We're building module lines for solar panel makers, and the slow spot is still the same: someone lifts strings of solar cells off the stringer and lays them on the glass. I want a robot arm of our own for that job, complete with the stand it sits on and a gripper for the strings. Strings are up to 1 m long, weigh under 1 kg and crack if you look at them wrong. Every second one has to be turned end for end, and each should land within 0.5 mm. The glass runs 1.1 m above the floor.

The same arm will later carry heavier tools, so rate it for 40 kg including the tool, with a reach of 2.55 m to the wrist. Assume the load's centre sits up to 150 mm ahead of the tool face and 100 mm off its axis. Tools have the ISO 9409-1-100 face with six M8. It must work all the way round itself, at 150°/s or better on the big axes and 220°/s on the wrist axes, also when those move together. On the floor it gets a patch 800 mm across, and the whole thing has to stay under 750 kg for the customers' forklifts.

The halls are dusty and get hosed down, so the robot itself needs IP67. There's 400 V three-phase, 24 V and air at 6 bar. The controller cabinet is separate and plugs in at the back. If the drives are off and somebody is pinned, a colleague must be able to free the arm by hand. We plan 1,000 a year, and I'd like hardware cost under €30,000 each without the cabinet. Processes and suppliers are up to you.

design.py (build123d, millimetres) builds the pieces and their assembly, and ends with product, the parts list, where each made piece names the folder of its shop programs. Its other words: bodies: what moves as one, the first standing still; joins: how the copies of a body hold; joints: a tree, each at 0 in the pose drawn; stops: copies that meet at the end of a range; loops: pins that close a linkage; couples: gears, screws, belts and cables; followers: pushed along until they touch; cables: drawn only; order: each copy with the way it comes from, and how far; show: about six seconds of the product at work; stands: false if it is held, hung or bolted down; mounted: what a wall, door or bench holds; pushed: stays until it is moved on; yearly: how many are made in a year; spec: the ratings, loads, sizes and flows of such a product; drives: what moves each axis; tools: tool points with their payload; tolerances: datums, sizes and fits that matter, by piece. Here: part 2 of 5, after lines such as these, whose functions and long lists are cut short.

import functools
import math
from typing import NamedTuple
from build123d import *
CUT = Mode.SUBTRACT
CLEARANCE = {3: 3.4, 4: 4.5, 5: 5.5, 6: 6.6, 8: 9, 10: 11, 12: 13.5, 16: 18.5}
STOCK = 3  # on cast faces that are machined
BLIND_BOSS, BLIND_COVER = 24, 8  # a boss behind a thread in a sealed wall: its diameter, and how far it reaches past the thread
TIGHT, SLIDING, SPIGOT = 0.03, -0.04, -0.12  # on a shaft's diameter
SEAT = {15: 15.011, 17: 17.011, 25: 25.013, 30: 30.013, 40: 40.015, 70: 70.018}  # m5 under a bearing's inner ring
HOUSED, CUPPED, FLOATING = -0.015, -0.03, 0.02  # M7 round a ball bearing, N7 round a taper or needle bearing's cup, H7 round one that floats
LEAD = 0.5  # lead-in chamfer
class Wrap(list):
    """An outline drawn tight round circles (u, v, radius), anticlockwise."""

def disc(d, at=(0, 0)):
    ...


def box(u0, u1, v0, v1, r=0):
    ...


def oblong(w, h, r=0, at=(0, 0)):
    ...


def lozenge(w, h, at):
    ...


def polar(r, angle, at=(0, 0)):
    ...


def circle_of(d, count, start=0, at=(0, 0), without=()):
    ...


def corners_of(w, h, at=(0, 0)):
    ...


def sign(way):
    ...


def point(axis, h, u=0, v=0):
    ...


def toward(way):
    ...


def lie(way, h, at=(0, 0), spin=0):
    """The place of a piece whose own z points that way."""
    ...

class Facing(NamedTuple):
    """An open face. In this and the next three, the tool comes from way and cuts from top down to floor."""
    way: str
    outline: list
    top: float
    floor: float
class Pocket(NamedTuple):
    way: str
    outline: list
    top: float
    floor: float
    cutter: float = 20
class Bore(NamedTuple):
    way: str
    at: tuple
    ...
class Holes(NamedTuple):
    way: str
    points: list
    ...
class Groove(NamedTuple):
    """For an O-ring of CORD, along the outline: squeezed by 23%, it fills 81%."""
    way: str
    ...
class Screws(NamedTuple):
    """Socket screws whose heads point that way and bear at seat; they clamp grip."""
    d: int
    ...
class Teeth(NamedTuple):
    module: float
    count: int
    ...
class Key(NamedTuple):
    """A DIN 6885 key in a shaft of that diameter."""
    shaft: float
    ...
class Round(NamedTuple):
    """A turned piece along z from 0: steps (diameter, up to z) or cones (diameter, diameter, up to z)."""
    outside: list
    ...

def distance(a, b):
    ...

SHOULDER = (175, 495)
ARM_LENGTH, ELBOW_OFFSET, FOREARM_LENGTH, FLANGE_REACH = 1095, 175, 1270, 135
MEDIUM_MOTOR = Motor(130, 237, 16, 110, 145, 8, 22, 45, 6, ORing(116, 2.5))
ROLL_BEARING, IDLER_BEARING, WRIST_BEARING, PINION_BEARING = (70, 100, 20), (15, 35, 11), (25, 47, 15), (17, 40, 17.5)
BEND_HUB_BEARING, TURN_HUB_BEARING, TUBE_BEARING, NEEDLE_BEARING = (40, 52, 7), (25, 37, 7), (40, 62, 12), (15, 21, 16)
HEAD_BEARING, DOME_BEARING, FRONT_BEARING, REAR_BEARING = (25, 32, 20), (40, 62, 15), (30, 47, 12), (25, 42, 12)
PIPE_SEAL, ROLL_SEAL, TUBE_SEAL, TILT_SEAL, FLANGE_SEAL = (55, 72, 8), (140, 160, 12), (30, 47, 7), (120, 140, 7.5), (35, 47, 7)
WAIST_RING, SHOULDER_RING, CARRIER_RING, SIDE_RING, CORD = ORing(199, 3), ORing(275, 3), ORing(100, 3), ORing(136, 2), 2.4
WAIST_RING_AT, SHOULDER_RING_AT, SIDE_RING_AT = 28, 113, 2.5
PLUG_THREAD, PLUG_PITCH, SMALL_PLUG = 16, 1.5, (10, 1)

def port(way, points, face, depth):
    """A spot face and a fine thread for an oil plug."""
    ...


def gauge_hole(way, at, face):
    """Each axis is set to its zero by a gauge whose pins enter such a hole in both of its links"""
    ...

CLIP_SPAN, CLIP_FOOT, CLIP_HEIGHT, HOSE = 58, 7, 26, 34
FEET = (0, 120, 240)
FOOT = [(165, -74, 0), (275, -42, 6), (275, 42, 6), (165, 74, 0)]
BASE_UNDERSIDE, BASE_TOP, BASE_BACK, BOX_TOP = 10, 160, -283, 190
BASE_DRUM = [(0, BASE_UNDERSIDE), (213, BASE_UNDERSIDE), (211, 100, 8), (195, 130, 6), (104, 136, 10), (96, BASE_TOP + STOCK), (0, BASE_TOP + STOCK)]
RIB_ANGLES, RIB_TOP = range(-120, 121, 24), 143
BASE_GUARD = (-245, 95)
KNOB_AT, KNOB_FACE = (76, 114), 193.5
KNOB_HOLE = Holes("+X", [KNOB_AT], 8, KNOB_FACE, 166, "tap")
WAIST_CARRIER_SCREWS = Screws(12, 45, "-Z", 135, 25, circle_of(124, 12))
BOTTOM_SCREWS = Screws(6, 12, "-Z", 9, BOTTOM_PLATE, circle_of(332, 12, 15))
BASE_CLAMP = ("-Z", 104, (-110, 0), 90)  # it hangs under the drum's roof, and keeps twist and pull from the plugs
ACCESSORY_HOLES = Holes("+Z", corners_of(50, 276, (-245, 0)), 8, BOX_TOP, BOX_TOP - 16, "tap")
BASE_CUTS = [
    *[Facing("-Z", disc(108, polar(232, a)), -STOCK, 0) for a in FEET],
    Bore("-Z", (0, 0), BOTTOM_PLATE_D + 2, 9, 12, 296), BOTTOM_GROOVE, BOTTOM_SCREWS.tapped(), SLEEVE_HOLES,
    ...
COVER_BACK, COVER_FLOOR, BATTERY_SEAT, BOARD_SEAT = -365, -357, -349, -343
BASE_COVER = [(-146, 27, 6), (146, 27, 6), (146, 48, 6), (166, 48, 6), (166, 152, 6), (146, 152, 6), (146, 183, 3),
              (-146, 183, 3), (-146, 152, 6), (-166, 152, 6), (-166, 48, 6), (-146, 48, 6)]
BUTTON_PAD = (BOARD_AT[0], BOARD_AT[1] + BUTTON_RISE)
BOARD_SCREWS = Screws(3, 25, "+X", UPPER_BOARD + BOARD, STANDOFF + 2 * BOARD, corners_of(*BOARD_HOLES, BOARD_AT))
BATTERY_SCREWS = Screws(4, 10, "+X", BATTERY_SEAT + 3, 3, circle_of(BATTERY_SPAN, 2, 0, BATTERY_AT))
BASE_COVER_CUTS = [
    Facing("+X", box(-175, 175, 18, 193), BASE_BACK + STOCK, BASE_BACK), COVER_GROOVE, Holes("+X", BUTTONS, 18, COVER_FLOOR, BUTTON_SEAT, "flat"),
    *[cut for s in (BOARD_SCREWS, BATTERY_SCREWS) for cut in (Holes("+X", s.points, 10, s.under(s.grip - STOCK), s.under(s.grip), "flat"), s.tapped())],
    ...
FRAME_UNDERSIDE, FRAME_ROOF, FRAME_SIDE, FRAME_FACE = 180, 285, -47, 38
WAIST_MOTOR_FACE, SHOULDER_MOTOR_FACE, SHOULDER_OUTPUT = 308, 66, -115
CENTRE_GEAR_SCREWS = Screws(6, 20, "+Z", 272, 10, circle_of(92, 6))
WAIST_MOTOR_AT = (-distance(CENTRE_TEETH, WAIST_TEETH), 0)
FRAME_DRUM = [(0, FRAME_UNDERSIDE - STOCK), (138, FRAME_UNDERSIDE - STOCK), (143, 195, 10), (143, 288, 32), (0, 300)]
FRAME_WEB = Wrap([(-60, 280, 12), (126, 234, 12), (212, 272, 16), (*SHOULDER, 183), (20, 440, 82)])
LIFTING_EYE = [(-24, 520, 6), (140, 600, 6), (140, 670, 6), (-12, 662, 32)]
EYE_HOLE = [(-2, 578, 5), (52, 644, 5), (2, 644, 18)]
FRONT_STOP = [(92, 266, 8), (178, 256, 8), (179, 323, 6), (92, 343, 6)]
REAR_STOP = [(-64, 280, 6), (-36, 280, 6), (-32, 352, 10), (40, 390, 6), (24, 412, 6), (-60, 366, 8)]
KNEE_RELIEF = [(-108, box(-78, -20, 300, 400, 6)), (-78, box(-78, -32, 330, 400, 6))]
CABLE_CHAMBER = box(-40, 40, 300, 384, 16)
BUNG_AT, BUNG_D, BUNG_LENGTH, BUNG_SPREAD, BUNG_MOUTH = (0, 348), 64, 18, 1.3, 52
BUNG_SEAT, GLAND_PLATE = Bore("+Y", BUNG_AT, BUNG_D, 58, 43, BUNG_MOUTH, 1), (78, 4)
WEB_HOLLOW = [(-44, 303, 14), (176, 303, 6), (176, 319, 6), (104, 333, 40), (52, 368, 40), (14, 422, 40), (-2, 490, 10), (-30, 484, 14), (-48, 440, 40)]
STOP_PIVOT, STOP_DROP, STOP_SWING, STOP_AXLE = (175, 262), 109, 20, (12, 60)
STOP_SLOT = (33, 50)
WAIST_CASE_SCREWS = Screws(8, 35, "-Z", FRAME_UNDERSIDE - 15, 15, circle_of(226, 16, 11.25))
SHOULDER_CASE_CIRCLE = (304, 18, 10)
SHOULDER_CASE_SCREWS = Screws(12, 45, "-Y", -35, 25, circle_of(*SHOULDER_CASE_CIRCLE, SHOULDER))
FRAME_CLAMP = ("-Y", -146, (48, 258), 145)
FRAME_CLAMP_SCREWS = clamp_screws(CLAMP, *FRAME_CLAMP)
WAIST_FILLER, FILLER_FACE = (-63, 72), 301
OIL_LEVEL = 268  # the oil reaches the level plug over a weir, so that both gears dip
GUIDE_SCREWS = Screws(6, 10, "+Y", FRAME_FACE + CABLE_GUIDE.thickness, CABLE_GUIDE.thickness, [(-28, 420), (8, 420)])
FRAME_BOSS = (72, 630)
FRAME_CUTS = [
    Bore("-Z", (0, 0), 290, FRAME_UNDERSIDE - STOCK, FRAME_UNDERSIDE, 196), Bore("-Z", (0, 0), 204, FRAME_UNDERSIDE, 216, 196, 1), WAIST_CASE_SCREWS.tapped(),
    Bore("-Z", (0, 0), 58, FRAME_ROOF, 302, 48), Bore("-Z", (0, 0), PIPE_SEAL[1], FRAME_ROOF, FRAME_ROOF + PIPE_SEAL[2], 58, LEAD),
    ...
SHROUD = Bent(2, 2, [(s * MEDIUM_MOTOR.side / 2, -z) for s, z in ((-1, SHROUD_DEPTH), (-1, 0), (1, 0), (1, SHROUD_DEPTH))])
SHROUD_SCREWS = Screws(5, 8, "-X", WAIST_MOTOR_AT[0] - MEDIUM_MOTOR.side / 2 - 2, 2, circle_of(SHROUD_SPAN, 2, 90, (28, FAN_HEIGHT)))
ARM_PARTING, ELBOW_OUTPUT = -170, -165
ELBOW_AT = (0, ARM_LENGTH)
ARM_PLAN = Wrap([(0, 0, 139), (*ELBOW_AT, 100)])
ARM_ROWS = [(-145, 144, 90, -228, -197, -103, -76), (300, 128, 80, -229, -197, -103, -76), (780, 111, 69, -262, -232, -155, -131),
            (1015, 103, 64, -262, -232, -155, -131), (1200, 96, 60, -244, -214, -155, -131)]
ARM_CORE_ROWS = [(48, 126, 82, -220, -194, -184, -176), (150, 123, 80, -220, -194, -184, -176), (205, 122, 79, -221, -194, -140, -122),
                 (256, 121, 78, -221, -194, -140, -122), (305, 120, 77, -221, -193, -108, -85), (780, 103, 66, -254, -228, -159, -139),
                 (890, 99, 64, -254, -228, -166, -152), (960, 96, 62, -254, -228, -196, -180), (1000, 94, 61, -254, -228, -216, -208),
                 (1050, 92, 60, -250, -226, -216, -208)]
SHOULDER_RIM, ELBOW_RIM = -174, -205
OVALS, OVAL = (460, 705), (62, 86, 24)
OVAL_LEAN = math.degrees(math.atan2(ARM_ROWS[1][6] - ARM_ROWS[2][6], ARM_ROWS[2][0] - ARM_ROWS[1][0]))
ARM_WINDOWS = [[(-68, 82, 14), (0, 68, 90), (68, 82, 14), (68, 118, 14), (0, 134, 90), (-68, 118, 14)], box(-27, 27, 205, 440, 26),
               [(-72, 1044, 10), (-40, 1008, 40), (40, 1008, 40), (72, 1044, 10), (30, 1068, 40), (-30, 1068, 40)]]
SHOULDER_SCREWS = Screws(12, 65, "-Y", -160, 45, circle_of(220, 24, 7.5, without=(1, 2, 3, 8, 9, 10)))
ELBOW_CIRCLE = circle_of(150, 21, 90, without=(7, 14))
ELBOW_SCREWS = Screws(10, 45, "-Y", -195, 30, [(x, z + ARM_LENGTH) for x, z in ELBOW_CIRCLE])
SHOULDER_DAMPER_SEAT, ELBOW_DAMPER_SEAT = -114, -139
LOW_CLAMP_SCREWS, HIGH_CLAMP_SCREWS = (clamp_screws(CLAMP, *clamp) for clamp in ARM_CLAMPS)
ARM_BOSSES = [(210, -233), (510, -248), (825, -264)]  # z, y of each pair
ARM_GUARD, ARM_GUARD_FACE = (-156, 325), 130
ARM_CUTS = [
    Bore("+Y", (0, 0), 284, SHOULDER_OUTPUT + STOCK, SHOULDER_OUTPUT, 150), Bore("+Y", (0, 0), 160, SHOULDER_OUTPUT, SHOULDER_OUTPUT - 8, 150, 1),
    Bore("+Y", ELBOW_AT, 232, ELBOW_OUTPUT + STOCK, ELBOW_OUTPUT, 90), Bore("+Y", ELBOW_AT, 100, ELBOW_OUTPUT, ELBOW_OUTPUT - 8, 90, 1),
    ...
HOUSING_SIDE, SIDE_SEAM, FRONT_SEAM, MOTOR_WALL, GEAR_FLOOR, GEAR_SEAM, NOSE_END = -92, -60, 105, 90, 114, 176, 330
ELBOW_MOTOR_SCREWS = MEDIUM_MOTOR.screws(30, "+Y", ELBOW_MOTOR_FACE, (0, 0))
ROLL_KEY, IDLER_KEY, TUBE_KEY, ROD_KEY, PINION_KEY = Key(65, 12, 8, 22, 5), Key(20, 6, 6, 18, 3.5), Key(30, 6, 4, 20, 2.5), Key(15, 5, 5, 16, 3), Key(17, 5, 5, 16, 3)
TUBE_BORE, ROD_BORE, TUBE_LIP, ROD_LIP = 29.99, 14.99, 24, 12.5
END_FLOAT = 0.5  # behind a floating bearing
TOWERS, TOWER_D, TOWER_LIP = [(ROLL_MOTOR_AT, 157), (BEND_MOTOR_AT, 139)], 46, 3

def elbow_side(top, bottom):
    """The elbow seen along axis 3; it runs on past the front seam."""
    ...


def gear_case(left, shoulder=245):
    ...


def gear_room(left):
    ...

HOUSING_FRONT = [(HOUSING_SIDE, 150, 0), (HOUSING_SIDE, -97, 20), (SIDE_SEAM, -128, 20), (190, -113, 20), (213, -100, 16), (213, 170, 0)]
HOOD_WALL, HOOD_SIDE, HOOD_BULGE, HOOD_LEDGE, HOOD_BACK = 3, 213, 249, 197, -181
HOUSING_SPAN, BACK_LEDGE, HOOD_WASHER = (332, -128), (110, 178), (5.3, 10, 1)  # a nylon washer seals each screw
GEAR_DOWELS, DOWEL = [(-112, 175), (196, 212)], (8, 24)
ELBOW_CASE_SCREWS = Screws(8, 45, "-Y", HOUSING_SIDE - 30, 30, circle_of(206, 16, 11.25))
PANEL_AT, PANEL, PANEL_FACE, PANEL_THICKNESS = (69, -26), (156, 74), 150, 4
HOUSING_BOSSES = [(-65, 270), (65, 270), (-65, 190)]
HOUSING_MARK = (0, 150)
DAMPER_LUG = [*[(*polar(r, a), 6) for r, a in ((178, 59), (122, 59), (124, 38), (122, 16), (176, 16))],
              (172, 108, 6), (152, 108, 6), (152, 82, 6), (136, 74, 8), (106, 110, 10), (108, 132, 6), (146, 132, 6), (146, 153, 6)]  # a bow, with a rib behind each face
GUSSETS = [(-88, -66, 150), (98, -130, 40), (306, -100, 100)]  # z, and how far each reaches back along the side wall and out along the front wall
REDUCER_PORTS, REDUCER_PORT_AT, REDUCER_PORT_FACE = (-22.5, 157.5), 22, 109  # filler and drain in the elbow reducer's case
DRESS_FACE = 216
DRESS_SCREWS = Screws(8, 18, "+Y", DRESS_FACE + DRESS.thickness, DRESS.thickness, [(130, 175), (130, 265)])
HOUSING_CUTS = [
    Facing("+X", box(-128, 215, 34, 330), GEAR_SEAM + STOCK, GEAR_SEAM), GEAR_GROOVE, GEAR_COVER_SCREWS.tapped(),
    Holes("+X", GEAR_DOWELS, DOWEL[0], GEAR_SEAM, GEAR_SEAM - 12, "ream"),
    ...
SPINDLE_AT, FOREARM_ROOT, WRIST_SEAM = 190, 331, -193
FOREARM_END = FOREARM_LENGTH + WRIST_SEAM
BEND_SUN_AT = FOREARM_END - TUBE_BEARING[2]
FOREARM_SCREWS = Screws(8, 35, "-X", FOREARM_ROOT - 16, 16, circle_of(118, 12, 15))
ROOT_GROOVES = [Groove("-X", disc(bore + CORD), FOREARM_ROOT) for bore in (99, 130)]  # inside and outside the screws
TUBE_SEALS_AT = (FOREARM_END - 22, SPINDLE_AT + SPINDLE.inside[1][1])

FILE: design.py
# Each wrist screw gets 20 kN, and bears by a hardened spring washer on a machined, unpainted seat: 105 MPa
WRIST_WASHER, WRIST_SEAT = (8.4, 18, 2), WRIST_SEAM + 20  # DIN 6796 M8, pressed flat
WRIST_SCREWS = Screws(8, 40, "+X", WRIST_SEAT + WRIST_WASHER[2], WRIST_SEAT - WRIST_SEAM + WRIST_WASHER[2], [(-15, -68), (15, -68), (0, 68)])
WRIST_SIDE_SCREWS = WRIST_SCREWS._replace(length=35, points=corners_of(140, 19, (0, 41.5)))
WRIST_DOWELS = [(-42, 58), (42, 58)]
WRIST_GROOVE = Groove("+X", [(-82.4, -53, 26), (82.4, -53, 26), (82.4, 14, 20), (0, 42, 38), (-82.4, 14, 20)], FOREARM_END)
FOREARM_GAUGE = gauge_hole("+Y", (349, 0), 87)
FOREARM_CUTS = [
    Facing("-X", disc(176), FOREARM_ROOT - STOCK, FOREARM_ROOT), Bore("-X", (0, 0), 92, FOREARM_ROOT, FOREARM_ROOT + 7, 84, LEAD), FOREARM_SCREWS.tapped(), *ROOT_GROOVES,
    Facing("+X", oblong(180, 164), FOREARM_END + STOCK, FOREARM_END), Bore("+X", (0, 0), TUBE_BEARING[1] + HOUSED, FOREARM_END, BEND_SUN_AT, 36, LEAD),
    Bore("+X", (0, 0), 54, BEND_SUN_AT, BEND_SUN_AT - 1.5, 36), Bore("+X", (0, 0), TUBE_SEAL[1], BEND_SUN_AT - 1.5, TUBE_SEALS_AT[0], 36, LEAD), WRIST_GROOVE,
    *[s.own("+X", FOREARM_END + s.grip).tapped() for s in (WRIST_SCREWS, WRIST_SIDE_SCREWS)], Holes("+X", WRIST_DOWELS, DOWEL[0], FOREARM_END, FOREARM_END - 12, "ream"), FOREARM_GAUGE]
BEND_SHAFT_AT, TURN_SHAFT_AT, BEND_SHAFT_LENGTH, TURN_SHAFT_LENGTH = 156, 122, 933, 996
BEND_SHAFT_KEYS, TURN_SHAFT_KEYS = (22, 921), (14, 984)
BEND_SHAFT = Round([(SEAT[30], BEND_SHAFT_LENGTH)], [(21, 17), (20, BEND_SHAFT_LENGTH - 17), (21, BEND_SHAFT_LENGTH)],
                   cuts=[TUBE_KEY.slot(z) for z in BEND_SHAFT_KEYS])
TURN_SHAFT = Round([(SEAT[15], TURN_SHAFT_LENGTH)], cuts=[ROD_KEY.slot(z) for z in TURN_SHAFT_KEYS])

# ---------------------------------------------------------------- Wrist (origin where axes 4, 5 and 6 meet)

FORK_GAP, COVER_SEAM, DOME_TOP, BULKHEAD, RING_SEAT, RING_WEB, CLIP_PAD = 27, -80, 117, -150, 62, 8, 88
SUN_TEETH, OFFSET_TEETH = Teeth(1.5, 34, 14, 26), Teeth(1.5, 34, 0, 12)
BEND_SUN = Round([(SEAT[40], 12), (45, 14), (SUN_TEETH.tip, 26)], [(TUBE_BORE, 24), (TUBE_LIP, 26)], SUN_TEETH, TUBE_KEY)
TURN_SUN = Round([(OFFSET_TEETH.tip, 12), (28, 26), (SEAT[25], 33)], [(ROD_BORE, 24), (ROD_LIP, 33)], OFFSET_TEETH, ROD_KEY)
BEND_OFFSET_GEAR = Round([(OFFSET_TEETH.tip, 12), (28, 40)], [(17, 40)], OFFSET_TEETH, PINION_KEY)
TURN_OFFSET_GEAR = Round([(OFFSET_TEETH.tip, 12), (28, 25)], [(17, 25)], OFFSET_TEETH, PINION_KEY)
HYPOID_ANGLES = (196, -16)
BEND_HYPOID_AT, TURN_HYPOID_AT = HYPOIDS_AT = [polar(distance(SUN_TEETH, OFFSET_TEETH), a) for a in HYPOID_ANGLES]
# Shims as bore, outside, thickness. One is picked for the bevel pinion and each hypoid gear, to set its lapped mesh to 0.02 of play.
# The side shim is picked to hold the side cover off its cheek by FORK_SPREAD, as drawn. The cover's screws close that gap and spring the fork open,
# which preloads the bearings of axis 5; 40 K of warmth take 0.08 of it
FORK_SPREAD, RING_SHIM_CLASSES = 0.15, [0.02 * k for k in range(-5, 6)]
GEAR_SHIM, PINION_SHIM, RING_SHIM, SHIM = (25, 35, 1), (17, 24, 1), (68.4, 89, 1), (37, 47, 0.5)
SPACER = Round([(29.8, 5)], [(25.1, 5)])  # lapped to the length that preloads a pair of bearings, or that sets the bevel wheel
# Each hypoid pinion has a needle bearing behind its head (8 kN at most) and a double-row bearing at its gear (3 kN, and 6 kN of thrust both ways).
# That one stands proud of the bulkhead, so that the retainer clamps it; an end screw draws gear and bearing onto the shank
HYPOID_BACK, HEAD_SEAT = BULKHEAD - 1, (-102, -74)
RETAINER_CIRCLE, RETAINER, END_WASHER = 51, 6, (24, 5)  # the retainer is quenched and tempered; its screws are tightened in turn to 4 Nm
RETAINER_SCREWS = Screws(5, 16, "-X", HYPOID_BACK - RETAINER, RETAINER + BULKHEAD - HYPOID_BACK,
                         [p for at, a in zip(HYPOIDS_AT, HYPOID_ANGLES) for p in circle_of(RETAINER_CIRCLE, 3, a + 180, at)])
END_SCREW = Screws(6, 16, "-Z", -END_WASHER[1], END_WASHER[1] + 0.5, [(0, 0)])
FOREARM_CUTS += [Holes("+X", [BEND_HYPOID_AT], 28, FOREARM_END, FOREARM_END - 11, "flat")]  # room for that screw's head
# The pinion's four teeth wind along a cone whose apex is 14 below axis 5; its radii and the ring's heights are parts of the distance from there
HYPOID_TEETH, HYPOID_LEAD, HYPOID_FACE = 4, 38, (46, 69)
HYPOID_FLANK = [(0.1118, 33), (0.1456, 25.5), (0.1794, 13)]  # radius, half angle of the tooth
RING_FACE, RING_TIP, RING_ROOT, RING_FLANKS = (48, 68), 0.12, 0.18, (24, 16.5)
RING_GAP = [(46, 15.48, 2.9), (52, 19.32, 3.34), (58, 23.55, 3.78), (64, 28.06, 4.23), (70, 32.77, 4.67)]  # radius, angle, width at the root
RING_BORE, RING_LAND, RING_CIRCLE = 68, 90, 80
TILT_END = RING_SEAT - RING_SHIM[2]
BEND_RING_SCREWS = Screws(5, 25, "-Y", -77, 16, circle_of(RING_CIRCLE, 12, 15, without=(3, 4, 7, 8)))
TURN_RING_SCREWS = Screws(5, 18, "-Y", RING_SEAT, RING_WEB + RING_SHIM[2], circle_of(RING_CIRCLE, 12, 15, without=(1, 4, 7, 10)))
SIDE_COVER_SCREWS = Screws(6, 30, "-Y", -96 - FORK_SPREAD, 16 + FORK_SPREAD, circle_of(156, 8))
# The bevel pinion's shank stands in the tilt housing in two bearings back to back, and so is the housing's axle in the dome
BEVEL_MODULE, BEVEL_PINION, BEVEL_WHEEL, BEVEL_BACKLASH, BEVEL_KEY, BEVEL_BORE = 3.5, 14, 23, 0.01, Key(25, 8, 5, 20, 3.2), 24.98
TRUNNION_AT, TRUNNION_BEARING_AT, SHANK_BEARINGS_AT, DOME_BEARING_AT, SHANK_KEY_AT, SHANK_THREAD = -56, -100, (45, 65), 90, 92, (103, 112)
FLANGE_SHAFT_AT, REAR_BEARING_AT, FRONT_BEARING_AT, WHEEL_HUB, WHEEL_KEY_AT = -53, -47, 34, (6, 30), -18
TRUNNION = Round([(RING_BORE + SLIDING, 14), (RING_LAND + 2, 21), (31, 29), (SEAT[25], 44)], cuts=[BEND_RING_SCREWS.own("+Z", 21)._replace(grip=7).clear()])
RING_HUB = Round([(RING_BORE + SLIDING, 9), (RING_LAND + 2, 26), (46, 28), (SEAT[40], 43)], [(62, 19), (BEVEL_BORE, 43)], keyway=BEVEL_KEY,
                 cuts=[TURN_RING_SCREWS.own("-Z", 0).tapped()])
SIDE_SPIGOT = 8
SIDE_SEAT = COVER_SEAM + SIDE_SPIGOT - TRUNNION_BEARING_AT + SHIM[2] - FORK_SPREAD  # too shallow for bearing and shim by the spread
SIDE_COVER = Round([(140 + SPIGOT, SIDE_RING_AT), (140 - 2 * SIDE_RING.deep, SIDE_RING_AT + SIDE_RING.wide), (140 + SPIGOT, SIDE_SPIGOT), (192, 16), (192, 176, 31), (124, 33), (44, 34)],
                   cuts=[Bore("-Z", (0, 0), 126, 0, 13), Bore("-Z", (0, 0), WRIST_BEARING[1] + CUPPED, 13, SIDE_SEAT, lead=LEAD), Holes("-Z", [(0, 0)], 38, SIDE_SEAT, 29.5, "flat"),
                         SIDE_COVER_SCREWS.own("+Z", 24).sunk(8), SIDE_COVER_SCREWS.own("+Z", 24).clear(), Holes("+Z", [(0, 0)], 6, 34, 33, "flat")])
FLANGE_LENGTH = FLANGE_REACH - FLANGE_SHAFT_AT
TOOL_CIRCLE, TOOL_DOWEL = circle_of(100, 6), (0, 50)  # ISO 9409-1-100-6-M8
TOOL_FLANGE = Round([(20, 9), (SEAT[25], 52), (29, 87), (SEAT[30], 99), (34.95, 115), (44, 162), (44, 56, 168), (100, 125, 178), (125, FLANGE_LENGTH)],
                    cuts=[Bore("+Z", (0, 0), 63, FLANGE_LENGTH, FLANGE_LENGTH - 8, lead=LEAD), Holes("+Z", TOOL_CIRCLE, 8, FLANGE_LENGTH, FLANGE_LENGTH - 23, "tap"),
                          Holes("+Z", [(0, 0)], 8, FLANGE_LENGTH - 8, FLANGE_LENGTH - 11), Holes("+Z", [TOOL_DOWEL], 8, FLANGE_LENGTH, FLANGE_LENGTH - 22, "ream"),
                          BEVEL_KEY.slot(WHEEL_KEY_AT - FLANGE_SHAFT_AT)])
SHANK_SEAT = WRIST_BEARING[1] + CUPPED
TILT_DRUM = Round([(d, TILT_END + y) for d, y in ((RING_LAND, -37), (119.95, 37), (88, 50), (60, 80))],
                  [(d, TILT_END + y) for d, y in ((RING_BORE, -31), (58, SHANK_BEARINGS_AT[0]), (SHANK_SEAT, 60), (41, SHANK_BEARINGS_AT[1]), (SHANK_SEAT, 80))])
TILT_CHAMBER, WHEEL_ROOM = oblong(60, 70, 10), (-32, -12, 44.5)  # from, to, radius
FLANGE_SEATS = [Bore("+X", (0, TILT_END), FRONT_BEARING[1] + CUPPED, 60, FRONT_BEARING_AT, 42), Bore("-X", (0, TILT_END), REAR_BEARING[1] + CUPPED, -60, REAR_BEARING_AT + REAR_BEARING[2], 36)]
TILT_CUTS = [Pocket("-Z", box(*WHEEL_ROOM[:2], -WHEEL_ROOM[2], WHEEL_ROOM[2], 9), 0, TILT_END, 16),  # the bevel wheel's way in
             BEND_RING_SCREWS.own("-Z", -BEND_RING_SCREWS.grip).tapped(),
             *[Holes(seat.way, [seat.at], seat.cored, seat.top, sign(seat.way) * 28, "flat") for seat in FLANGE_SEATS], *FLANGE_SEATS]
SCREW_POCKET = [(58, 20, -176, -127), (90, 14, -182, -115)]  # y, floor, back, front
WRIST_CLIP_AT, WRIST_PLUG, FORK_TAPS = (-108, -12), (-108, 46), [(-134, -58), (-110, -32)]
WRIST_CLIP_SCREWS = Screws(5, 16, "+Y", CLIP_PAD + CLIP_FOOT, CLIP_FOOT, circle_of(CLIP_SPAN, 2, 90, WRIST_CLIP_AT))
DOME_CAP = Round([(76.1, 8)], cuts=[Holes("-Z", [(0, 0)], 38, 0, 4.5, "flat")])  # only a plug: a shoulder in the fork takes the bearing's thrust
FORK_GAUGE = gauge_hole("+X", (-TOOL_DOWEL[1], 0), 98)  # one pin through the flange's dowel hole sets axes 5 and 6
FORK_CUTS = [
    Facing("-X", oblong(180, 164), WRIST_SEAM - STOCK, WRIST_SEAM), Holes("-X", WRIST_SCREWS.points + WRIST_SIDE_SCREWS.points, CLEARANCE[8], WRIST_SEAM, WRIST_SEAM + 24),
    Holes("-X", WRIST_DOWELS, DOWEL[0], WRIST_SEAM, WRIST_SEAM + 13, "ream"), Holes("-X", HYPOIDS_AT, 28, BULKHEAD, -60, "flat"), Holes("-X", HYPOIDS_AT, 33, BULKHEAD, HEAD_SEAT[0], "flat"),
    *[Bore("-X", at, PINION_BEARING[1] + FLOATING, BULKHEAD, HYPOID_BACK + PINION_BEARING[2], 33, LEAD) for at in HYPOIDS_AT], RETAINER_SCREWS.tapped(),
    *[Bore("-X", at, HEAD_BEARING[1] + CUPPED, *HEAD_SEAT, 28) for at in HYPOIDS_AT],
    Holes("-X", [(0, -28), (0, 27)], 8, BULKHEAD, -118),  # oil ways to the offset gears
    Holes("-X", [(0, 0)], 32, BULKHEAD, BULKHEAD + 10, "flat"), Bore("-X", (0, 0), TURN_HUB_BEARING[1] + FLOATING, BULKHEAD, BULKHEAD + TURN_HUB_BEARING[2] + END_FLOAT, 32, LEAD),
    Bore("-Y", (0, 0), 198, COVER_SEAM - 7, COVER_SEAM, 132), Bore("-Y", (0, 0), TILT_SEAL[1], COVER_SEAM, 38, 132, 1), SIDE_COVER_SCREWS.tapped(),
    Bore("-Y", (0, 0), DOME_BEARING[1] + CUPPED, DOME_BEARING_AT, DOME_BEARING_AT + DOME_BEARING[2], 54, LEAD), Bore("+Y", (0, 0), 76, DOME_TOP, DOME_TOP - 8, 54, LEAD),
    Holes("+X", WRIST_SCREWS.points, 20, WRIST_SCREWS.seat + 1, WRIST_SEAT, "flat"),
    *[Pocket(way, box(WRIST_SEAT, WRIST_SEAT + 14, 18.5, 84, 4.5), sign(way) * 86, sign(way) * 59, 8) for way in ("-Y", "+Y")],  # the side screws' seats
    WRIST_CLIP_SCREWS.tapped(), *port("+Y", [WRIST_PLUG], CLIP_PAD - 2, 30), FORK_GAUGE, Holes("+Y", [(0, -58)], 18, DOME_TOP, 103, "flat"),
    Holes("+Y", FORK_TAPS[:1], 6, 79, 67, "tap"), Holes("-Y", FORK_TAPS, 6, COVER_SEAM - 2, -70, "tap")]

# ---------------------------------------------------------------- Gripper (origin on the tool face, x along the bar)

BAR_CLOCKING = 30
BAR_LENGTH, BAR_SIDE, BAR_TOP, PLATE_TOP, CUP_TOP = 1100, 40, -38, -150, -166
BAR_UNDERSIDE, BAR_MIDDLE = BAR_TOP - BAR_SIDE, BAR_TOP - BAR_SIDE / 2
BAR_SLOT = [(20, -4.5), (19.5, -4), (16, -4), (16, -10), (13, -10), (8, -5), (8, 5), (13, 10), (16, 10), (16, 4), (19.5, 4), (20, 4.5), (20, 18)]
BAR_PORT, BAR_SINK = 6.8, 12  # screw heads are sunk to the solid core
CUPS, PLATES, PLATE, POST = (-420, -320, -50, 50, 320, 420), (-370, 370), (250, 220, 4), (30, 12)
POST_SPAN, CUP_SPAN, EJECTOR_AT, FILTER_AT, FILTER_PORT = 180, 100, 235, 530, 32
CUP_LIP = 14
POSTS = [x + s * POST_SPAN / 2 for x in PLATES for s in (-1, 1)]
POST_LENGTH = BAR_TOP - PLATE_TOP
ADAPTER_SCREWS = Screws(8, 30, "-Z", -12, 12, circle_of(100, 6, 90 - BAR_CLOCKING))
ADAPTER_DOWEL = polar(50, -BAR_CLOCKING)
BAR_SCREWS = Screws(8, 45, "-Z", BAR_UNDERSIDE + BAR_SINK, BAR_SIDE - BAR_SINK, [(-22, 0), (22, 0)])
STEM_SCREWS = Screws(8, 40, "+Z", BAR_TOP - BAR_SINK, BAR_SIDE - BAR_SINK, [(x, 0) for x in CUPS])
POST_SCREWS = Screws(6, 75, "+Y", BAR_SIDE / 2 + POST[1], BAR_SIDE + 2 * POST[1], [(x, BAR_MIDDLE) for x in POSTS])
PLATE_HOLES = corners_of(POST_SPAN, BAR_SIDE + POST[1])
PLATE_SCREWS = Screws(5, 16, "-Z", PLATE_TOP - PLATE[2], PLATE[2], [(x + u, v) for x in PLATES for u, v in PLATE_HOLES])
UNIT_SCREWS = Screws(8, 40, "-Z", BAR_UNDERSIDE + BAR_SINK, BAR_SIDE - BAR_SINK, [(EJECTOR_AT, 0), (FILTER_AT, 0)])
ADAPTER = Round([(125, 14), (112, 24), (125, -BAR_TOP), (63 + SLIDING, 6 - BAR_TOP)],
                cuts=[ADAPTER_SCREWS.own("-Z", 26).sunk(26), ADAPTER_SCREWS.own("-Z", 26).clear(), BAR_SCREWS.own("-Z", -BAR_SCREWS.grip).tapped(),
                      Holes("+Z", [ADAPTER_DOWEL], 8, -BAR_TOP, -BAR_TOP - 14, "ream")])
STEM_LENGTH, STEM_PORT, STEM_FLAT = BAR_UNDERSIDE - CUP_TOP, 62, 15
CUP_STEM = Round([(12, 3), (10, 8), (20, 52), (34, STEM_LENGTH)],  # the cup snaps over the collar
                 cuts=[Holes("-Z", [(0, 0)], 6, 0, STEM_PORT + 2), STEM_SCREWS.own("+Z", STEM_LENGTH + STEM_SCREWS.grip, [(0, 0)]).tapped(),
                       Holes("+Y", [(0, STEM_PORT)], 12, 17, STEM_FLAT, "flat"), Holes("+Y", [(0, STEM_PORT)], 5, STEM_FLAT, 3, "tap")])
POST_CUTS = [Holes("+Y", [(0, BAR_MIDDLE - PLATE_TOP)], CLEARANCE[6], POST[1] / 2, -POST[1] / 2 - 1), PLATE_SCREWS.own("-Z", -PLATE[2], [(0, 0)]).tapped()]
BAR_CUTS = [Holes("+Z", BAR_SCREWS.points + STEM_SCREWS.points + UNIT_SCREWS.points, CLEARANCE[8], BAR_SIDE / 2, -BAR_SIDE / 2 - 1),
            Holes("+Y", [(x, 0) for x in POSTS], CLEARANCE[6], BAR_SIDE / 2, -BAR_SIDE / 2 - 1),
            *[s.own(s.way, s.seat - BAR_MIDDLE).sunk(BAR_SINK, 14) for s in (BAR_SCREWS, STEM_SCREWS, UNIT_SCREWS)]]

# ---------------------------------------------------------------- Holes in the bought units, each in its own frame

WAIST_CARRIER_HOLES = WAIST_CARRIER_SCREWS.own("-Z", -WAIST_CARRIER_SCREWS.grip).tapped()
WAIST_CASE_HOLES = [WAIST_CASE_SCREWS.own("-Z", WAIST_CASE_SCREWS.seat - BASE_TOP).clear()]
WAIST_INPUT_HOLES = CENTRE_GEAR_SCREWS.own("+Z", CENTRE_GEAR_SCREWS.seat - BASE_TOP).tapped()
SHOULDER_CARRIER_HOLES = SHOULDER_SCREWS.own("-Z", -SHOULDER_SCREWS.grip, [(x, -z) for x, z in SHOULDER_SCREWS.points]).tapped()
SHOULDER_CASE_HOLES = [SHOULDER_CASE_SCREWS.own("-Z", SHOULDER_CASE_SCREWS.seat - SHOULDER_OUTPUT, circle_of(*SHOULDER_CASE_CIRCLE)).clear()]
ELBOW_CARRIER_HOLES = ELBOW_SCREWS.own("-Z", -ELBOW_SCREWS.grip, [(x, -z) for x, z in ELBOW_CIRCLE]).tapped()
ELBOW_CASE_SEATS = ELBOW_CASE_SCREWS.own("-Z", ELBOW_CASE_SCREWS.seat - ELBOW_OUTPUT)
ELBOW_CASE_HOLES = [ELBOW_CASE_SEATS.sunk(40), ELBOW_CASE_SEATS.clear(), ELBOW_MOTOR_SCREWS.own("+Z", ELBOW_MOTOR_SCREWS.seat - ELBOW_OUTPUT).tapped()]
REDUCER_PORT = [Holes("+X", [(0, REDUCER_PORT_AT)], 16, 114, REDUCER_PORT_FACE, "flat"), Holes("+X", [(0, REDUCER_PORT_AT)], SMALL_PLUG[0], REDUCER_PORT_FACE, 99, "tap", SMALL_PLUG[1]),
                Holes("+X", [(0, REDUCER_PORT_AT)], 6, 99, 90)]
SHROUD_HOLES = SHROUD_SCREWS.own("+Y", MEDIUM_MOTOR.side / 2 + SHROUD.thickness, [(y, z - WAIST_MOTOR_FACE) for y, z in SHROUD_SCREWS.points]).tapped()
UNIT_HOLE = UNIT_SCREWS.own("-Z", -UNIT_SCREWS.grip, [(0, 0)]).tapped()


# ---------------------------------------------------------------- Sketches and features

def corner_circles(outline, inset):
    """The circle in each corner of an outline that is set in by inset; hollow corners have a negative radius."""
    if isinstance(outline, Wrap):
        return [(Vector(u, v), max(r - inset, 0.5)) for u, v, r in outline]
    if sum(a[0] * b[1] - a[1] * b[0] for a, b in zip(outline, outline[1:] + outline[:1])) < 0:
        outline = outline[::-1]
    circles = []
    for before, here, after in zip(outline[-1:] + outline[:-1], outline, outline[1:] + outline[:1]):
        at = Vector(*here[:2])
        a, b = (at - Vector(*before[:2])).normalized(), (Vector(*after[:2]) - at).normalized()
        side = math.copysign(1, a.cross(b).Z)
        r = side * max(here[2] - side * inset, min(here[2], 2)) if here[2:] and here[2] else 0
        circles.append((at + Vector(-a.Y - b.Y, a.X + b.X) * ((inset + r) / (1 + a.dot(b))), r))
    return circles


def drawn(outline, place, inset=0):
    """A face of lines and tangent arcs; place(u, v) lays it in space."""
    circles, edges = corner_circles(outline, inset), []
    pairs = list(zip(circles, circles[1:] + circles[:1]))
    normals = [math.atan2((d - c).Y, (d - c).X) - math.acos(max(-1, min(1, (r - s) / (d - c).length))) if (d - c).length > 1e-6 else None for (c, r), (d, s) in pairs]
    runs = [(pair, n) for pair, n in zip(pairs, normals) if n is not None]

    def rim(centre, r, angle):
        return place(centre.X + r * math.cos(angle), centre.Y + r * math.sin(angle))

    for (_, before), ((here, there), after) in zip(runs[-1:] + runs[:-1], runs):
        if here[1]:
            sweep = (after - before) % math.copysign(math.tau, here[1])
            edges.append(Edge.make_three_point_arc(*(rim(*here, before + sweep * k / 2) for k in range(3))))
        if (rim(*here, after) - rim(*there, after)).length > 1e-5:
            edges.append(Edge.make_line(rim(*here, after), rim(*there, after)))
    return Face(Wire(edges))


def sketch(axis, h, outline, inset=0):
    if len(outline) == 1:
        u, v, r = outline[0]
        return Face(Wire.make_circle(r - inset, Plane(point(axis, h, u, v), point(axis, 0, 1, 0), point(axis, 1))))
    return drawn(outline, lambda u, v: point(axis, h, u, v), inset)


def pad(axis, outline, start, end, mode=Mode.ADD):
    extrude(sketch(axis, start, outline), abs(end - start), point(axis, math.copysign(1, end - start)), mode=mode)


def taper(axis, outline, levels, mode=Mode.ADD):
    """A pad with draft and bevels: at each level (height, inset) the outline is set in."""
    loft([sketch(axis, h, outline, inset) for h, inset in levels], ruled=True, mode=mode)


def blend(axis, sections, mode=Mode.ADD):
    """A loft through sections (height, outline) or (height, outline, inset)."""
    loft([sketch(axis, *section) for section in sections], ruled=True, mode=mode)


def turn(profile, axis="Z", at=(0, 0), mode=Mode.ADD):
    """Revolves a profile of (radius, height)."""
    revolve(drawn(profile, lambda r, h: point(axis, h, at[0] + r, at[1])), Axis(point(axis, 0, *at), point(axis, 1)), mode=mode)


def soften(radius, where=lambda middle: True):
    """A radius where the last feature meets the body."""
    fillet([edge for edge in edges(Select.NEW) if where(edge.center())], radius)


def boss(axis, points, d, root, top, radius=0):
    for at in points:
        turn([(0, root), (d / 2 + abs(top - root) * 0.08, root), (d / 2, top, 1.5), (0, top)], axis, at)
        if radius:
            soften(radius)


def clamp_pads(screws, root, top, radius):
    """A boss under each foot of a clamp."""
    for foot in (screws.points[::2], screws.points[1::2]):
        taper(screws.way, Wrap([(*at, 12) for at in foot]), [(root, -abs(top - root) * 0.08), (top - sign(screws.way), 0), (top, 1)])
        soften(radius)


def contour(steps, outward=1, sharp=None):
    """(radius, z) along turned steps, with a lead-in on each edge that stands out."""
    line, start = [], 0
    for k, (*ds, end) in enumerate(steps):
        lead = 0 if len(ds) > 1 or ds[0] == sharp else LEAD
        first = lead if k == 0 or outward * (ds[0] - steps[k - 1][-2]) >= 2 * LEAD else 0
        last = lead if k == len(steps) - 1 or outward * (ds[0] - steps[k + 1][0]) >= 2 * LEAD else 0
        line += [(ds[0] / 2 - outward * first, start), (ds[0] / 2, start + first), (ds[-1] / 2, end - last), (ds[-1] / 2 - outward * last, end)]
        start = end
    return list(dict.fromkeys(line))


def section_of(size):
    inside = contour(size.inside, -1) if size.inside else [(0, 0), (0, size.outside[-1][-1])]
    return contour(size.outside, sharp=size.teeth and size.teeth.tip) + inside[::-1]


def flank(module, count, shift, backlash):
    """(radius, half angle of the tooth) from the root to just over the tip of a 20 degree involute."""
    pitch, pressure = module * count / 2, math.radians(20)
    base, root, tip = pitch * math.cos(pressure), pitch - module * (1.25 - shift), pitch + module * (1.04 + shift)

    def involute(r):
        return math.tan(a := math.acos(min(base / r, 1))) - a

    half = (module * (math.pi / 2 + 2 * shift * math.tan(pressure)) - backlash) / (2 * pitch) + involute(pitch)
    low = max(base, root)
    shares = (0.1, 0.3, 0.6) if count < 20 else (0.4,)
    return [(r, math.degrees(half - involute(r))) for r in dict.fromkeys((root, low, *(low + k * (tip - low) for k in shares), tip))]


def flank_edges(points):
    """Arcs for the involute, and a line where the flank runs on below the base circle."""
    lines = [Edge.make_line(*points[:2])] * (len(points) % 2 == 0)
    return lines + [Edge.make_three_point_arc(*points[k:k + 3]) for k in range(len(lines), len(points) - 1, 2)]


def tooth_gaps(teeth):
    side, step, edges = flank(teeth.module, teeth.count, teeth.shift, teeth.backlash), 360 / teeth.count, []
    for k in range(teeth.count):
        left, right, following = ([(*polar(r, k * step + turned + s * a), teeth.start) for r, a in side] for s, turned in ((-1, 0), (1, 0), (-1, step)))
        edges += [*flank_edges(left), Edge.make_line(left[-1], right[-1]), *flank_edges(right), Edge.make_line(right[0], following[0])]
    return Face(Wire.make_circle(teeth.tip / 2 + 2, Plane.XY.offset(teeth.start)), [Wire(edges)])

def removed(cut):
    """The solids that one machining feature takes away."""
    depth = abs(cut.top - cut.floor)
    if isinstance(cut, (Facing, Pocket)):
        return [Solid.extrude(sketch(cut.way, cut.floor, cut.outline), toward(cut.way) * (depth + 0.5))]
    if isinstance(cut, Groove):
        outer, inner = (sketch(cut.way, cut.floor, cut.outline, s * cut.cutter / 2).outer_wire() for s in (-1, 1))
        return [Solid.extrude(Face(outer, [inner]), toward(cut.way) * (depth + 0.5))]
    r = cut.d / 2
    if isinstance(cut, Bore):
        wall = [(r + cut.lead + 0.2, 0.2), (r, -cut.lead), (r, -depth), (0, -depth)] if cut.lead else [(r, 0.5), (r, -depth), (0, -depth)]
    else:
        core, deep = cut.drill[0] / 2, cut.drill[1]
        tip = 0 if cut.kind == "flat" else core * math.tan(math.radians(20))
        wall = list(dict.fromkeys([(r, 1), (r, -depth), (core, -depth), (core, -deep), (0, -deep - tip)]))
    tool = Solid.revolve(drawn([(0, wall[0][1]), *wall], lambda u, v: Vector(u, 0, v)), 360, Axis.Z)
    return [tool.moved(lie(cut.way, cut.top, p)) for p in ([cut.at] if isinstance(cut, Bore) else cut.points)]


def machine(*cuts):
    add([solid for cut in cuts for solid in removed(cut)], mode=CUT)


def turned(size):
    """A turned piece with its teeth, keyway and holes."""
    with BuildPart() as piece:
        turn(section_of(size))
        if size.keyway:
            pad("Z", box(0, size.keyway.roof, -size.keyway.width / 2, size.keyway.width / 2), 0, size.outside[-1][-1], CUT)
        if size.cuts:
            machine(*size.cuts)
        if size.teeth:
            extrude(tooth_gaps(size.teeth), size.teeth.end - size.teeth.start, (0, 0, 1), mode=CUT)
    return piece.part


def band(bent):
    """The edge of a bent sheet as an outline."""
    path, t = [Vector(p) for p in bent.path], bent.thickness
    runs = [(b - a).normalized() for a, b in zip(path, path[1:])]
    under, over = [], []
    for p, a, b in zip(path, runs[:1] + runs, runs + runs[-1:]):
        turning = round(a.cross(b).Z)
        q = p + Vector(-a.Y - b.Y, a.X + b.X) * (t / (1 + a.dot(b)))
        under.append((p.X, p.Y, abs(turning) * (bent.radius + t * (turning > 0))))
        over.append((q.X, q.Y, abs(turning) * (bent.radius + t * (turning < 0))))
    return under + over[::-1]


def ring(bore, outside, start, end):
    with BuildPart() as piece:
        turn(box(bore / 2, outside / 2, start, end))
    return piece.part

# ---------------------------------------------------------------- Castings: the outside as cast, the cores, then the machining

def base_foot():
    with BuildPart() as foot:
        taper("Z", FOOT, [(BASE_UNDERSIDE, 0), (34, 0.6), (38, 3)])
        taper("Z", [(192, -36, 6), (272, -36, 6), (272, 36, 6), (192, 36, 6)], [(-STOCK, 1), (BASE_UNDERSIDE, 0)])
        blend("Z", [(36, [(150, -68, 5), (246, -46, 5), (246, 46, 5), (150, 68, 5)]), (128, [(150, -54, 5), (189, -46, 5), (189, 46, 5), (150, 54, 5)])])
        turn([(0, -STOCK), (14, -STOCK), (13, BASE_UNDERSIDE - 0.5, 11), (0, BASE_UNDERSIDE - 0.5)], at=(277, 0), mode=CUT)  # notch for a pry bar
    return foot.part


def bolt_recess():
    with BuildPart() as recess:
        blend("Z", [(38.5, box(196, 300, -30, 30, 10)), (150, box(176, 300, -36, 36, 10))])
    return recess.part


def base_rib():
    with BuildPart() as rib:
        taper("Z", box(90, 191, -12, 12, 4), [(126, 0), (RIB_TOP, 1.5)])
    return rib.part


def connector_box(front):
    back = BASE_BACK - STOCK
    return [(back, -175, 0), (front, -175, 18), (front, -105, 30), (front - 20, -55, 60), (front - 20, 55, 60), (front, 105, 30), (front, 175, 18), (back, 175, 0)]


@functools.cache
def base_casting():
    with BuildPart() as base:
        turn(BASE_DRUM)
        add([base_foot().rotate(Axis.Z, a) for a in FEET])
        soften(4)
        blend("Z", [(BASE_UNDERSIDE, connector_box(-120)), (104, connector_box(-140), 1.8), (181, connector_box(-192), 3.3), (BOX_TOP - 1, connector_box(-192), 11)])
        blend("Z", [(z, box(BASE_BACK - STOCK, -268, -w, w)) for z, w in ((BASE_UNDERSIDE, 176), (182, 172.7), (BOX_TOP - 1, 166))])
        add([base_rib().rotate(Axis.Z, a) for a in RIB_ANGLES])
        add([bolt_recess().rotate(Axis.Z, a) for a in FEET], mode=CUT)
        taper("Z", box(-222, -150, -9, 9, 4), [(120, 0), (166, 1.5)])  # the lug that the stop pin meets
        soften(4)
        taper("Z", oblong(66, 66, 6, BASE_GUARD), [(BOX_TOP - 3, 0), (BOX_TOP + 2, 1)])
        y, z = KNOB_AT
        taper("Z", box(174, KNOB_FACE + 0.3, y - 9, y + 9, 2), [(z - 24, 0), (z + 8, 0.6)])  # a flat for the drill and the vent knob's shoulder
    return base.part


@functools.cache
def base_core():
    with BuildPart() as core:
        turn([(0, -35), (146, -35), (150, BASE_UNDERSIDE), (150, 26), (200, 26, 8), (199, 97, 8), (186, 114, 8), (83, 109, 6), (78, 132, 4), (24, 132), (24, 166), (22, 195), (0, 195)])
        for a in FEET:
            pad("Z", [(*polar(r, a + b), 12) for r, b in ((172, -15), (240, -17), (240, 17), (172, 15))], 26, 125, CUT)
        blend("Z", [(26, box(-268, -150, -120, 120, 12)), (100, box(-268, -170, -125, 125, 12)), (177, box(-268, -226, -150, 150, 12))])
        blend("Z", [(z, box(-264, front, -w, w, 14)) for z, front, w in ((26, -146, 163), (100, -172, 162), (170, -222, 160))])
        pad("X", box(-145, 145, 42, 158, 14), -260, -300)
        taper("Z", oblong(28, 96, 8, BASE_CLAMP[2]), [(BASE_CLAMP[1] - STOCK, 0), (116, -1)], CUT)  # the clamp's pad
        for x, y in ACCESSORY_HOLES.points:  # bosses keep the threads in the roof blind
            pad("Z", Wrap([(x, y, 10), (x, 1.2 * y, 10)]), ACCESSORY_HOLES.floor - 9, BOX_TOP, CUT)
        pad("Z", disc(18, BASE_GUARD), 170, BOX_TOP, CUT)
        for at in BOTTOM_SCREWS.points:  # and those of the bottom plate, which lie outside its O-ring
            taper("Z", disc(BLIND_BOSS, at), [(20, -1), (BOTTOM_SCREWS.tapped().floor + BLIND_COVER, 0)], CUT)
    return core.part


def make_base():
    with BuildPart() as base:
        add(base_casting())
        add(base_core(), mode=CUT)
        machine(*BASE_CUTS, KNOB_HOLE)
    return base.part


@functools.cache
def base_cover_casting():
    rim = BASE_BACK + STOCK
    with BuildPart() as cover:
        blend("X", [(rim, [(-172, 176, 0), (172, 176, 0), (164, 190, 4), (-164, 190, 4)]), (-405, [(-164, 178.5, 0), (164, 178.5, 0), (158, 186, 4), (-158, 186, 4)])])
        pad("Z", [(rim, -180), (rim, 180), (-378, 180), (-405, 0, 600), (-378, -180)], 170, 195, Mode.INTERSECT)  # the drip roof's bowed edge
        taper("X", box(-171, 171, 22, 180, 6), [(rim, 0), (BASE_BACK - 9, 0.5)])
        taper("X", BASE_COVER, [(rim, 0), (COVER_BACK + 4, 2), (COVER_BACK + 1, 4)])
        soften(2)
        for face in (box(-146, 146, 48, 106, 6), oblong(148, 26, 6, BUTTON_PAD)):
            taper("X", face, [(COVER_BACK + 3, 0), (COVER_BACK - 2, 1)])
        taper("X", [(u, min(v, 178), r) for u, v, r in BASE_COVER], [(rim, 6), (COVER_FLOOR, 8.5)], CUT)
        boss("X", BOARD_SCREWS.points, 8, COVER_FLOOR - 1, BOARD_SEAT + 2)
        boss("X", BATTERY_SCREWS.points, 8, COVER_FLOOR - 1, BATTERY_SEAT + 2)
    return cover.part


def make_base_cover():
    with BuildPart() as cover:
        add(base_cover_casting())
        machine(*BASE_COVER_CUTS)
    return cover.part


@functools.cache
def frame_casting():
    top = SHOULDER_MOTOR_FACE + STOCK
    with BuildPart() as frame:
        taper("Y", LIFTING_EYE, [(-13, 4), (-9, 0.5), (0, 0), (9, 0.5), (13, 4)])
        taper("Y", EYE_HOLE, [(-14, -3), (0, 0), (14, -3)], CUT)
        soften(4)
        taper("Y", FRAME_WEB, [(FRAME_SIDE, 3), (FRAME_SIDE + 3, 1), (0, 0), (24, 0.6), (32, 3.5), (FRAME_FACE, 11)])
        soften(3)
        turn(FRAME_DRUM)
        soften(8)
        turn([(0, 30), (146, 30), (146, FRAME_FACE + 1), (136, FRAME_FACE + 2, 7), (134, top, 7), (0, top)], "Y", SHOULDER)
        taper("Y", [(-214, 250, 14), (-170, 240, 30), (-80, 240, 4), (-80, 312, 3), (-214, 312, 3)], [(-67, 4), (-62, 1.2), (0, 0), (62, 1.2), (67, 4)])  # waist pinion case
        taper("Y", box(-88, -46, 270, FILLER_FACE + 5, 4), [(0, 0), (86, 1.7), (90, 4)])  # pad for the oil filler
        taper("Y", box(-49, 49, 274, 391, 12), [(30, 0), (BUNG_SEAT.top + STOCK, 1.2)])  # stuffing box
        for stop in (FRONT_STOP, REAR_STOP):
            taper("Y", stop, [(-107, 4), (-103, 1.4), (-30, 0)])
        blend("Y", KNEE_RELIEF, CUT)
        soften(2)
        taper("Y", [(135, 660, 3), (228, 660, 3), (204, 690, 6), (152, 690, 6)], [(FRAME_SIDE + 2, 1.2), (0, 0), (28, 1)])  # calibration pad
        taper("Y", box(338, 380, 450, 482, 5), [(4, 1), (45, 0)], CUT)  # calibration seats
        taper("Y", box(192, 224, 664, 710, 5), [(4, 1), (45, 0)], CUT)
        boss("Y", [FRAME_BOSS], 22, 10, 62, 3)
        clamp_pads(FRAME_CLAMP_SCREWS, -100, FRAME_CLAMP[1] - 2, 3)
    return frame.part


@functools.cache
def frame_core():
    with BuildPart() as core:
        turn([(0, 170), (99, 170), (99, 214), (112, 222, 5), (112, 270, 6), (104, FRAME_ROOF - 2, 2), (60, FRAME_ROOF), (25, FRAME_ROOF), (25, 305), (0, 305)])
        pad("X", box(106, 130, 232, OIL_LEVEL, 3), -18, 18, CUT)  # the weir, and the well behind it
        pad("X", [(100, OIL_LEVEL, 0), (114, OIL_LEVEL, 3), (114, 243, 3), (126, 243, 3), (126, 277, 6), (100, 277, 0)], -10, 10)
        turn([(0, 246), (18, 246, 3), (22, 254, 3), (56, 254, 4), (56, 288), (52, 292), (52, 330), (0, 330)], at=WAIST_MOTOR_AT)
        pad("Y", CABLE_CHAMBER, -30, 28)
        turn([(0, 20), (33, 20), (33, 29), (BUNG_MOUTH / 2, 37, 3), (BUNG_MOUTH / 2, BUNG_SEAT.top + STOCK), (BUNG_MOUTH / 2 - 2, 100), (0, 100)], "Y", BUNG_AT)
        pad("Y", WEB_HOLLOW, -34, 24)
        taper("Y", Wrap([(*at, BLIND_BOSS / 2) for at in GUIDE_SCREWS.points]),  # a boss keeps the cable guide's threads blind
              [(GUIDE_SCREWS.tapped().floor - BLIND_COVER, 0), (30, -1)], CUT)
        pad("Y", box(108, 164, 294, 314, 6), -92, -20)
        pad("Z", oblong(STOP_SLOT[0] - 2 * STOCK, STOP_SLOT[1] - 2 * STOCK, 13, (STOP_PIVOT[0], 0)), 200, 289)
        turn([(0, -85), (158, -85), (162, FRAME_SIDE), (162, -13), (137, -13), (137, 9), (116, 9), (116, 30, 5), (84, 30), (80, 50, 5),
              (54, 50), (54, 69), (52, 100), (0, 100)], "Y", SHOULDER)
    return core.part


def make_frame():
    with BuildPart() as frame:
        add(frame_casting())
        add(frame_core(), mode=CUT)
        machine(*FRAME_CUTS)
    return frame.part


def arm_section(z, half, flat, outer, side0, side1, inner, over=0):
    """Eight sides; over carries the bevels on past the narrow faces."""
    low, high = side0 + (side0 - outer) * over / (half - flat), side1 + (side1 - inner) * over / (half - flat)
    right = [(flat, outer, 24), (half + over, low, 0 if over else 3), (half + over, high, 0 if over else 3), (flat, inner, 24)]
    return z, right + [(-x, y, r) for x, y, r in right[::-1]]


def oval_place(z):
    """On the arm's inner face, with z out of it."""
    return Pos(0, ARM_ROWS[1][6] - (z - ARM_ROWS[1][0]) * math.tan(math.radians(OVAL_LEAN)), z) * Rot(OVAL_LEAN - 90, 0, 0)


@functools.cache
def arm_casting():
    top = ARM_LENGTH
    with BuildPart() as arm:
        blend("Z", [arm_section(*row, over=8) for row in ARM_ROWS])
        taper("Y", ARM_PLAN, [(-270, 2.2), (ARM_PARTING, 0), (-70, 2.2)], Mode.INTERSECT)
        soften(3)
        # Horseshoe recesses for the two screw rings
        taper("Y", [(-170, 36, 0), (-86, 36, 12), (-86, -86, 84), (86, -86, 84), (86, 36, 12), (170, 36, 0), (170, -170, 0), (-170, -170, 0)], [(-240, -6), (SHOULDER_RIM, 0)], CUT)
        soften(2)
        taper("Y", [(-130, top - 30, 0), (-60, top - 30, 10), (-60, top + 60, 58), (60, top + 60, 58), (60, top - 30, 10), (130, top - 30, 0), (130, top + 130, 0), (-130, top + 130, 0)],
              [(-270, -5), (ELBOW_RIM, 0)], CUT)
        # Room for the reducers and the dampers, and the block between each pair of dampers
        taper("Y", box(-170, 170, -170, 228), [(SHOULDER_DAMPER_SEAT, 0), (-70, -18)], CUT)
        taper("Y", box(-130, 130, top - 186, top + 130), [(ELBOW_DAMPER_SEAT, 0), (-120, -8)], CUT)
        taper("Y", box(-130, 130, top - 118, top + 130), [(ELBOW_OUTPUT + 2, 0), (-130, -1.5)], CUT)
        turn([(0, -120), (133, -120), (132, SHOULDER_OUTPUT + STOCK), (0, SHOULDER_OUTPUT + STOCK)], "Y")
        taper("Y", [(-29, 166, 6), (29, 166, 6), (50, 228, 8), (24, 262, 14), (-24, 262, 14), (-50, 228, 8)], [(-118, 0), (-66, 1.5), (-62, 5)])
        taper("Y", [(-14, top - 126, 5), (14, top - 126, 5), (33, top - 186, 8), (0, top - 204, 20), (-33, top - 186, 8)], [(-144, 0), (-110, 1), (-106, 4)])
        taper("Y", box(118, ARM_GUARD_FACE + STOCK, ARM_GUARD[1] - 34, ARM_GUARD[1] + 34, 3), [(ARM_GUARD[0] - 33, 0.6), (ARM_PARTING, 0), (ARM_GUARD[0] + 33, 1)])
        taper("Y", lozenge(64, 26, (0, 282)), [(-78, 0), (-74, 1.5)])  # pad of the zero mark
        for z, y in ARM_BOSSES:
            boss("Y", [(-55, z), (55, z)], 28, y + 9, y, 2)
        for screws in (LOW_CLAMP_SCREWS, HIGH_CLAMP_SCREWS):
            clamp_pads(screws, screws.under(10), screws.under(screws.grip), 2)
    return arm.part


@functools.cache
def arm_core():
    with BuildPart() as core:
        blend("Z", [arm_section(*row) for row in ARM_CORE_ROWS])
        pad("Y", [(-70, 60, 0), (-70, -70, 69), (70, -70, 69), (70, 60, 0)], -218, -178)
        pad("Y", [(-45, ARM_LENGTH - 55, 0), (45, ARM_LENGTH - 55, 0), (45, ARM_LENGTH + 45, 44), (-45, ARM_LENGTH + 45, 44)], -241, -210)
        turn([(0, -190), (72, -190), (77, -165), (77, -112), (75, -75), (0, -75)], "Y")
        turn([(0, -220), (46, -220), (47, -162), (45, -125), (0, -125)], "Y", ELBOW_AT)
        for window, y in zip(ARM_WINDOWS, (-212, -212, -235)):
            taper("Y", window, [(y - 55, 1.5), (y, 0)])
        for z in OVALS:
            add(Solid.extrude(sketch("Z", -16, oblong(*OVAL)), (0, 0, 18)).moved(oval_place(z)))
    return core.part


def make_lower_arm():
    with BuildPart() as arm:
        add(arm_casting())
        add(arm_core(), mode=CUT)
        machine(*ARM_CUTS)
    return arm.part


@functools.cache
def housing_casting():
    with BuildPart() as housing:
        taper("Y", elbow_side(*HOUSING_SPAN), [(HOUSING_SIDE, 32), (HOUSING_SIDE + 2, 26), (SIDE_SEAM - 4, 1), (SIDE_SEAM, 0)])  # side wall
        taper("Y", elbow_side(*HOUSING_SPAN), [(HOUSING_SIDE + 20, 26), (SIDE_SEAM, 14)], CUT)
        pad("X", box(-100, 0, -140, 340), FRONT_SEAM, 180, CUT)
        turn([(0, HOUSING_SIDE - 2), (113, HOUSING_SIDE - 2), (114, HOUSING_SIDE + 4), (114, SIDE_SEAM - 3), (0, SIDE_SEAM - 3)], "Y")
        taper("X", HOUSING_FRONT, [(FRONT_SEAM, 0), (112, 0.3), (128, 15)])
        blend("X", [(FRONT_SEAM, gear_case(HOUSING_SIDE, 298)), (145, gear_case(-126), 0.8), (GEAR_SEAM + STOCK, gear_case(-126), 1.5)])
        taper("X", oblong(166, 84, 12, PANEL_AT), [(120, 0), (PANEL_FACE + 2, 2)])
        soften(6)
        taper("X", [(-54, 100, 4), (92, 100, 10), (196, 200, 10), (196, 300, 8), (186, 307, 6), (-54, 302, 4)], [(MOTOR_WALL - 2, 0.6), (FRONT_SEAM + 2, 0)])  # motor wall
        soften(3)
        blend("X", [(x, box(y, HOOD_LEDGE, -82, 284, 3)) for x, y in ((MOTOR_WALL - 2, 178), (FRONT_SEAM + 2, 177))])  # ledges for the hood's screws
        taper("X", box(SIDE_SEAM - 14, -40, *BACK_LEDGE, 3), [(HOOD_BACK + HOOD_WALL, 0.5), (-155, 0)])
        taper("Y", DAMPER_LUG, [(-127, 3), (-123, 0.8), (-70, 0)])
        for x, z in DRESS_SCREWS.points:  # accessory pads
            taper("X", box(204, DRESS_FACE + 2, z - 11, z + 11, 3), [(FRONT_SEAM, 0), (x + 12, 0.8)])
            soften(3)
        boss("Y", HOUSING_BOSSES, 26, HOUSING_SIDE + 18, HOUSING_SIDE - 4, 2)
        taper("Y", lozenge(64, 26, HOUSING_MARK), [(HOUSING_SIDE + 2, 0), (HOUSING_SIDE - 2, 1.5)])
        for z, back, out in GUSSETS:
            blend("X", [(back, box(SIDE_SEAM - 14, SIDE_SEAM + 2, z - 3, z + 3, 2)), (FRONT_SEAM + 1, box(SIDE_SEAM - 14, out, z - 7, z + 7, 2))])
        blend("X", [(x, box(SIDE_SEAM - 14, y, GUSSETS[0][0], GUSSETS[-1][0])) for x, y in ((60, SIDE_SEAM - 13), (FRONT_SEAM + 1, -28))])  # fills the corner
        blend("X", [(GEAR_FLOOR, gear_room(-78), 2), (152, gear_room(-99), 0.8), (GEAR_SEAM + STOCK, gear_room(-99))], CUT)
        for ((y, z), x), wall in zip(TOWERS, ((168, 280), (43, 280))):  # each tower leans on the gear case's roof
            taper("X", Wrap([(y, z, TOWER_D / 2), (*wall, TOWER_D / 2)]), [(GEAR_FLOOR - 1, -2), (x + TOWER_LIP, 0)])
        taper("X", oblong(128, 48, 14, PANEL_AT), [(FRONT_SEAM, 0), (PANEL_FACE + 2, -1.5)], CUT)
        pad("Y", disc(174), HOUSING_SIDE - 5, SIDE_SEAM + 1, CUT)
        pad("Y", oblong(MEDIUM_MOTOR.side + 8, MEDIUM_MOTOR.side + 8, 16), SIDE_SEAM - 4, -30, CUT)
    return housing.part


def make_elbow_housing():
    with BuildPart() as housing:
        add(housing_casting())
        machine(*HOUSING_CUTS)
    return housing.part
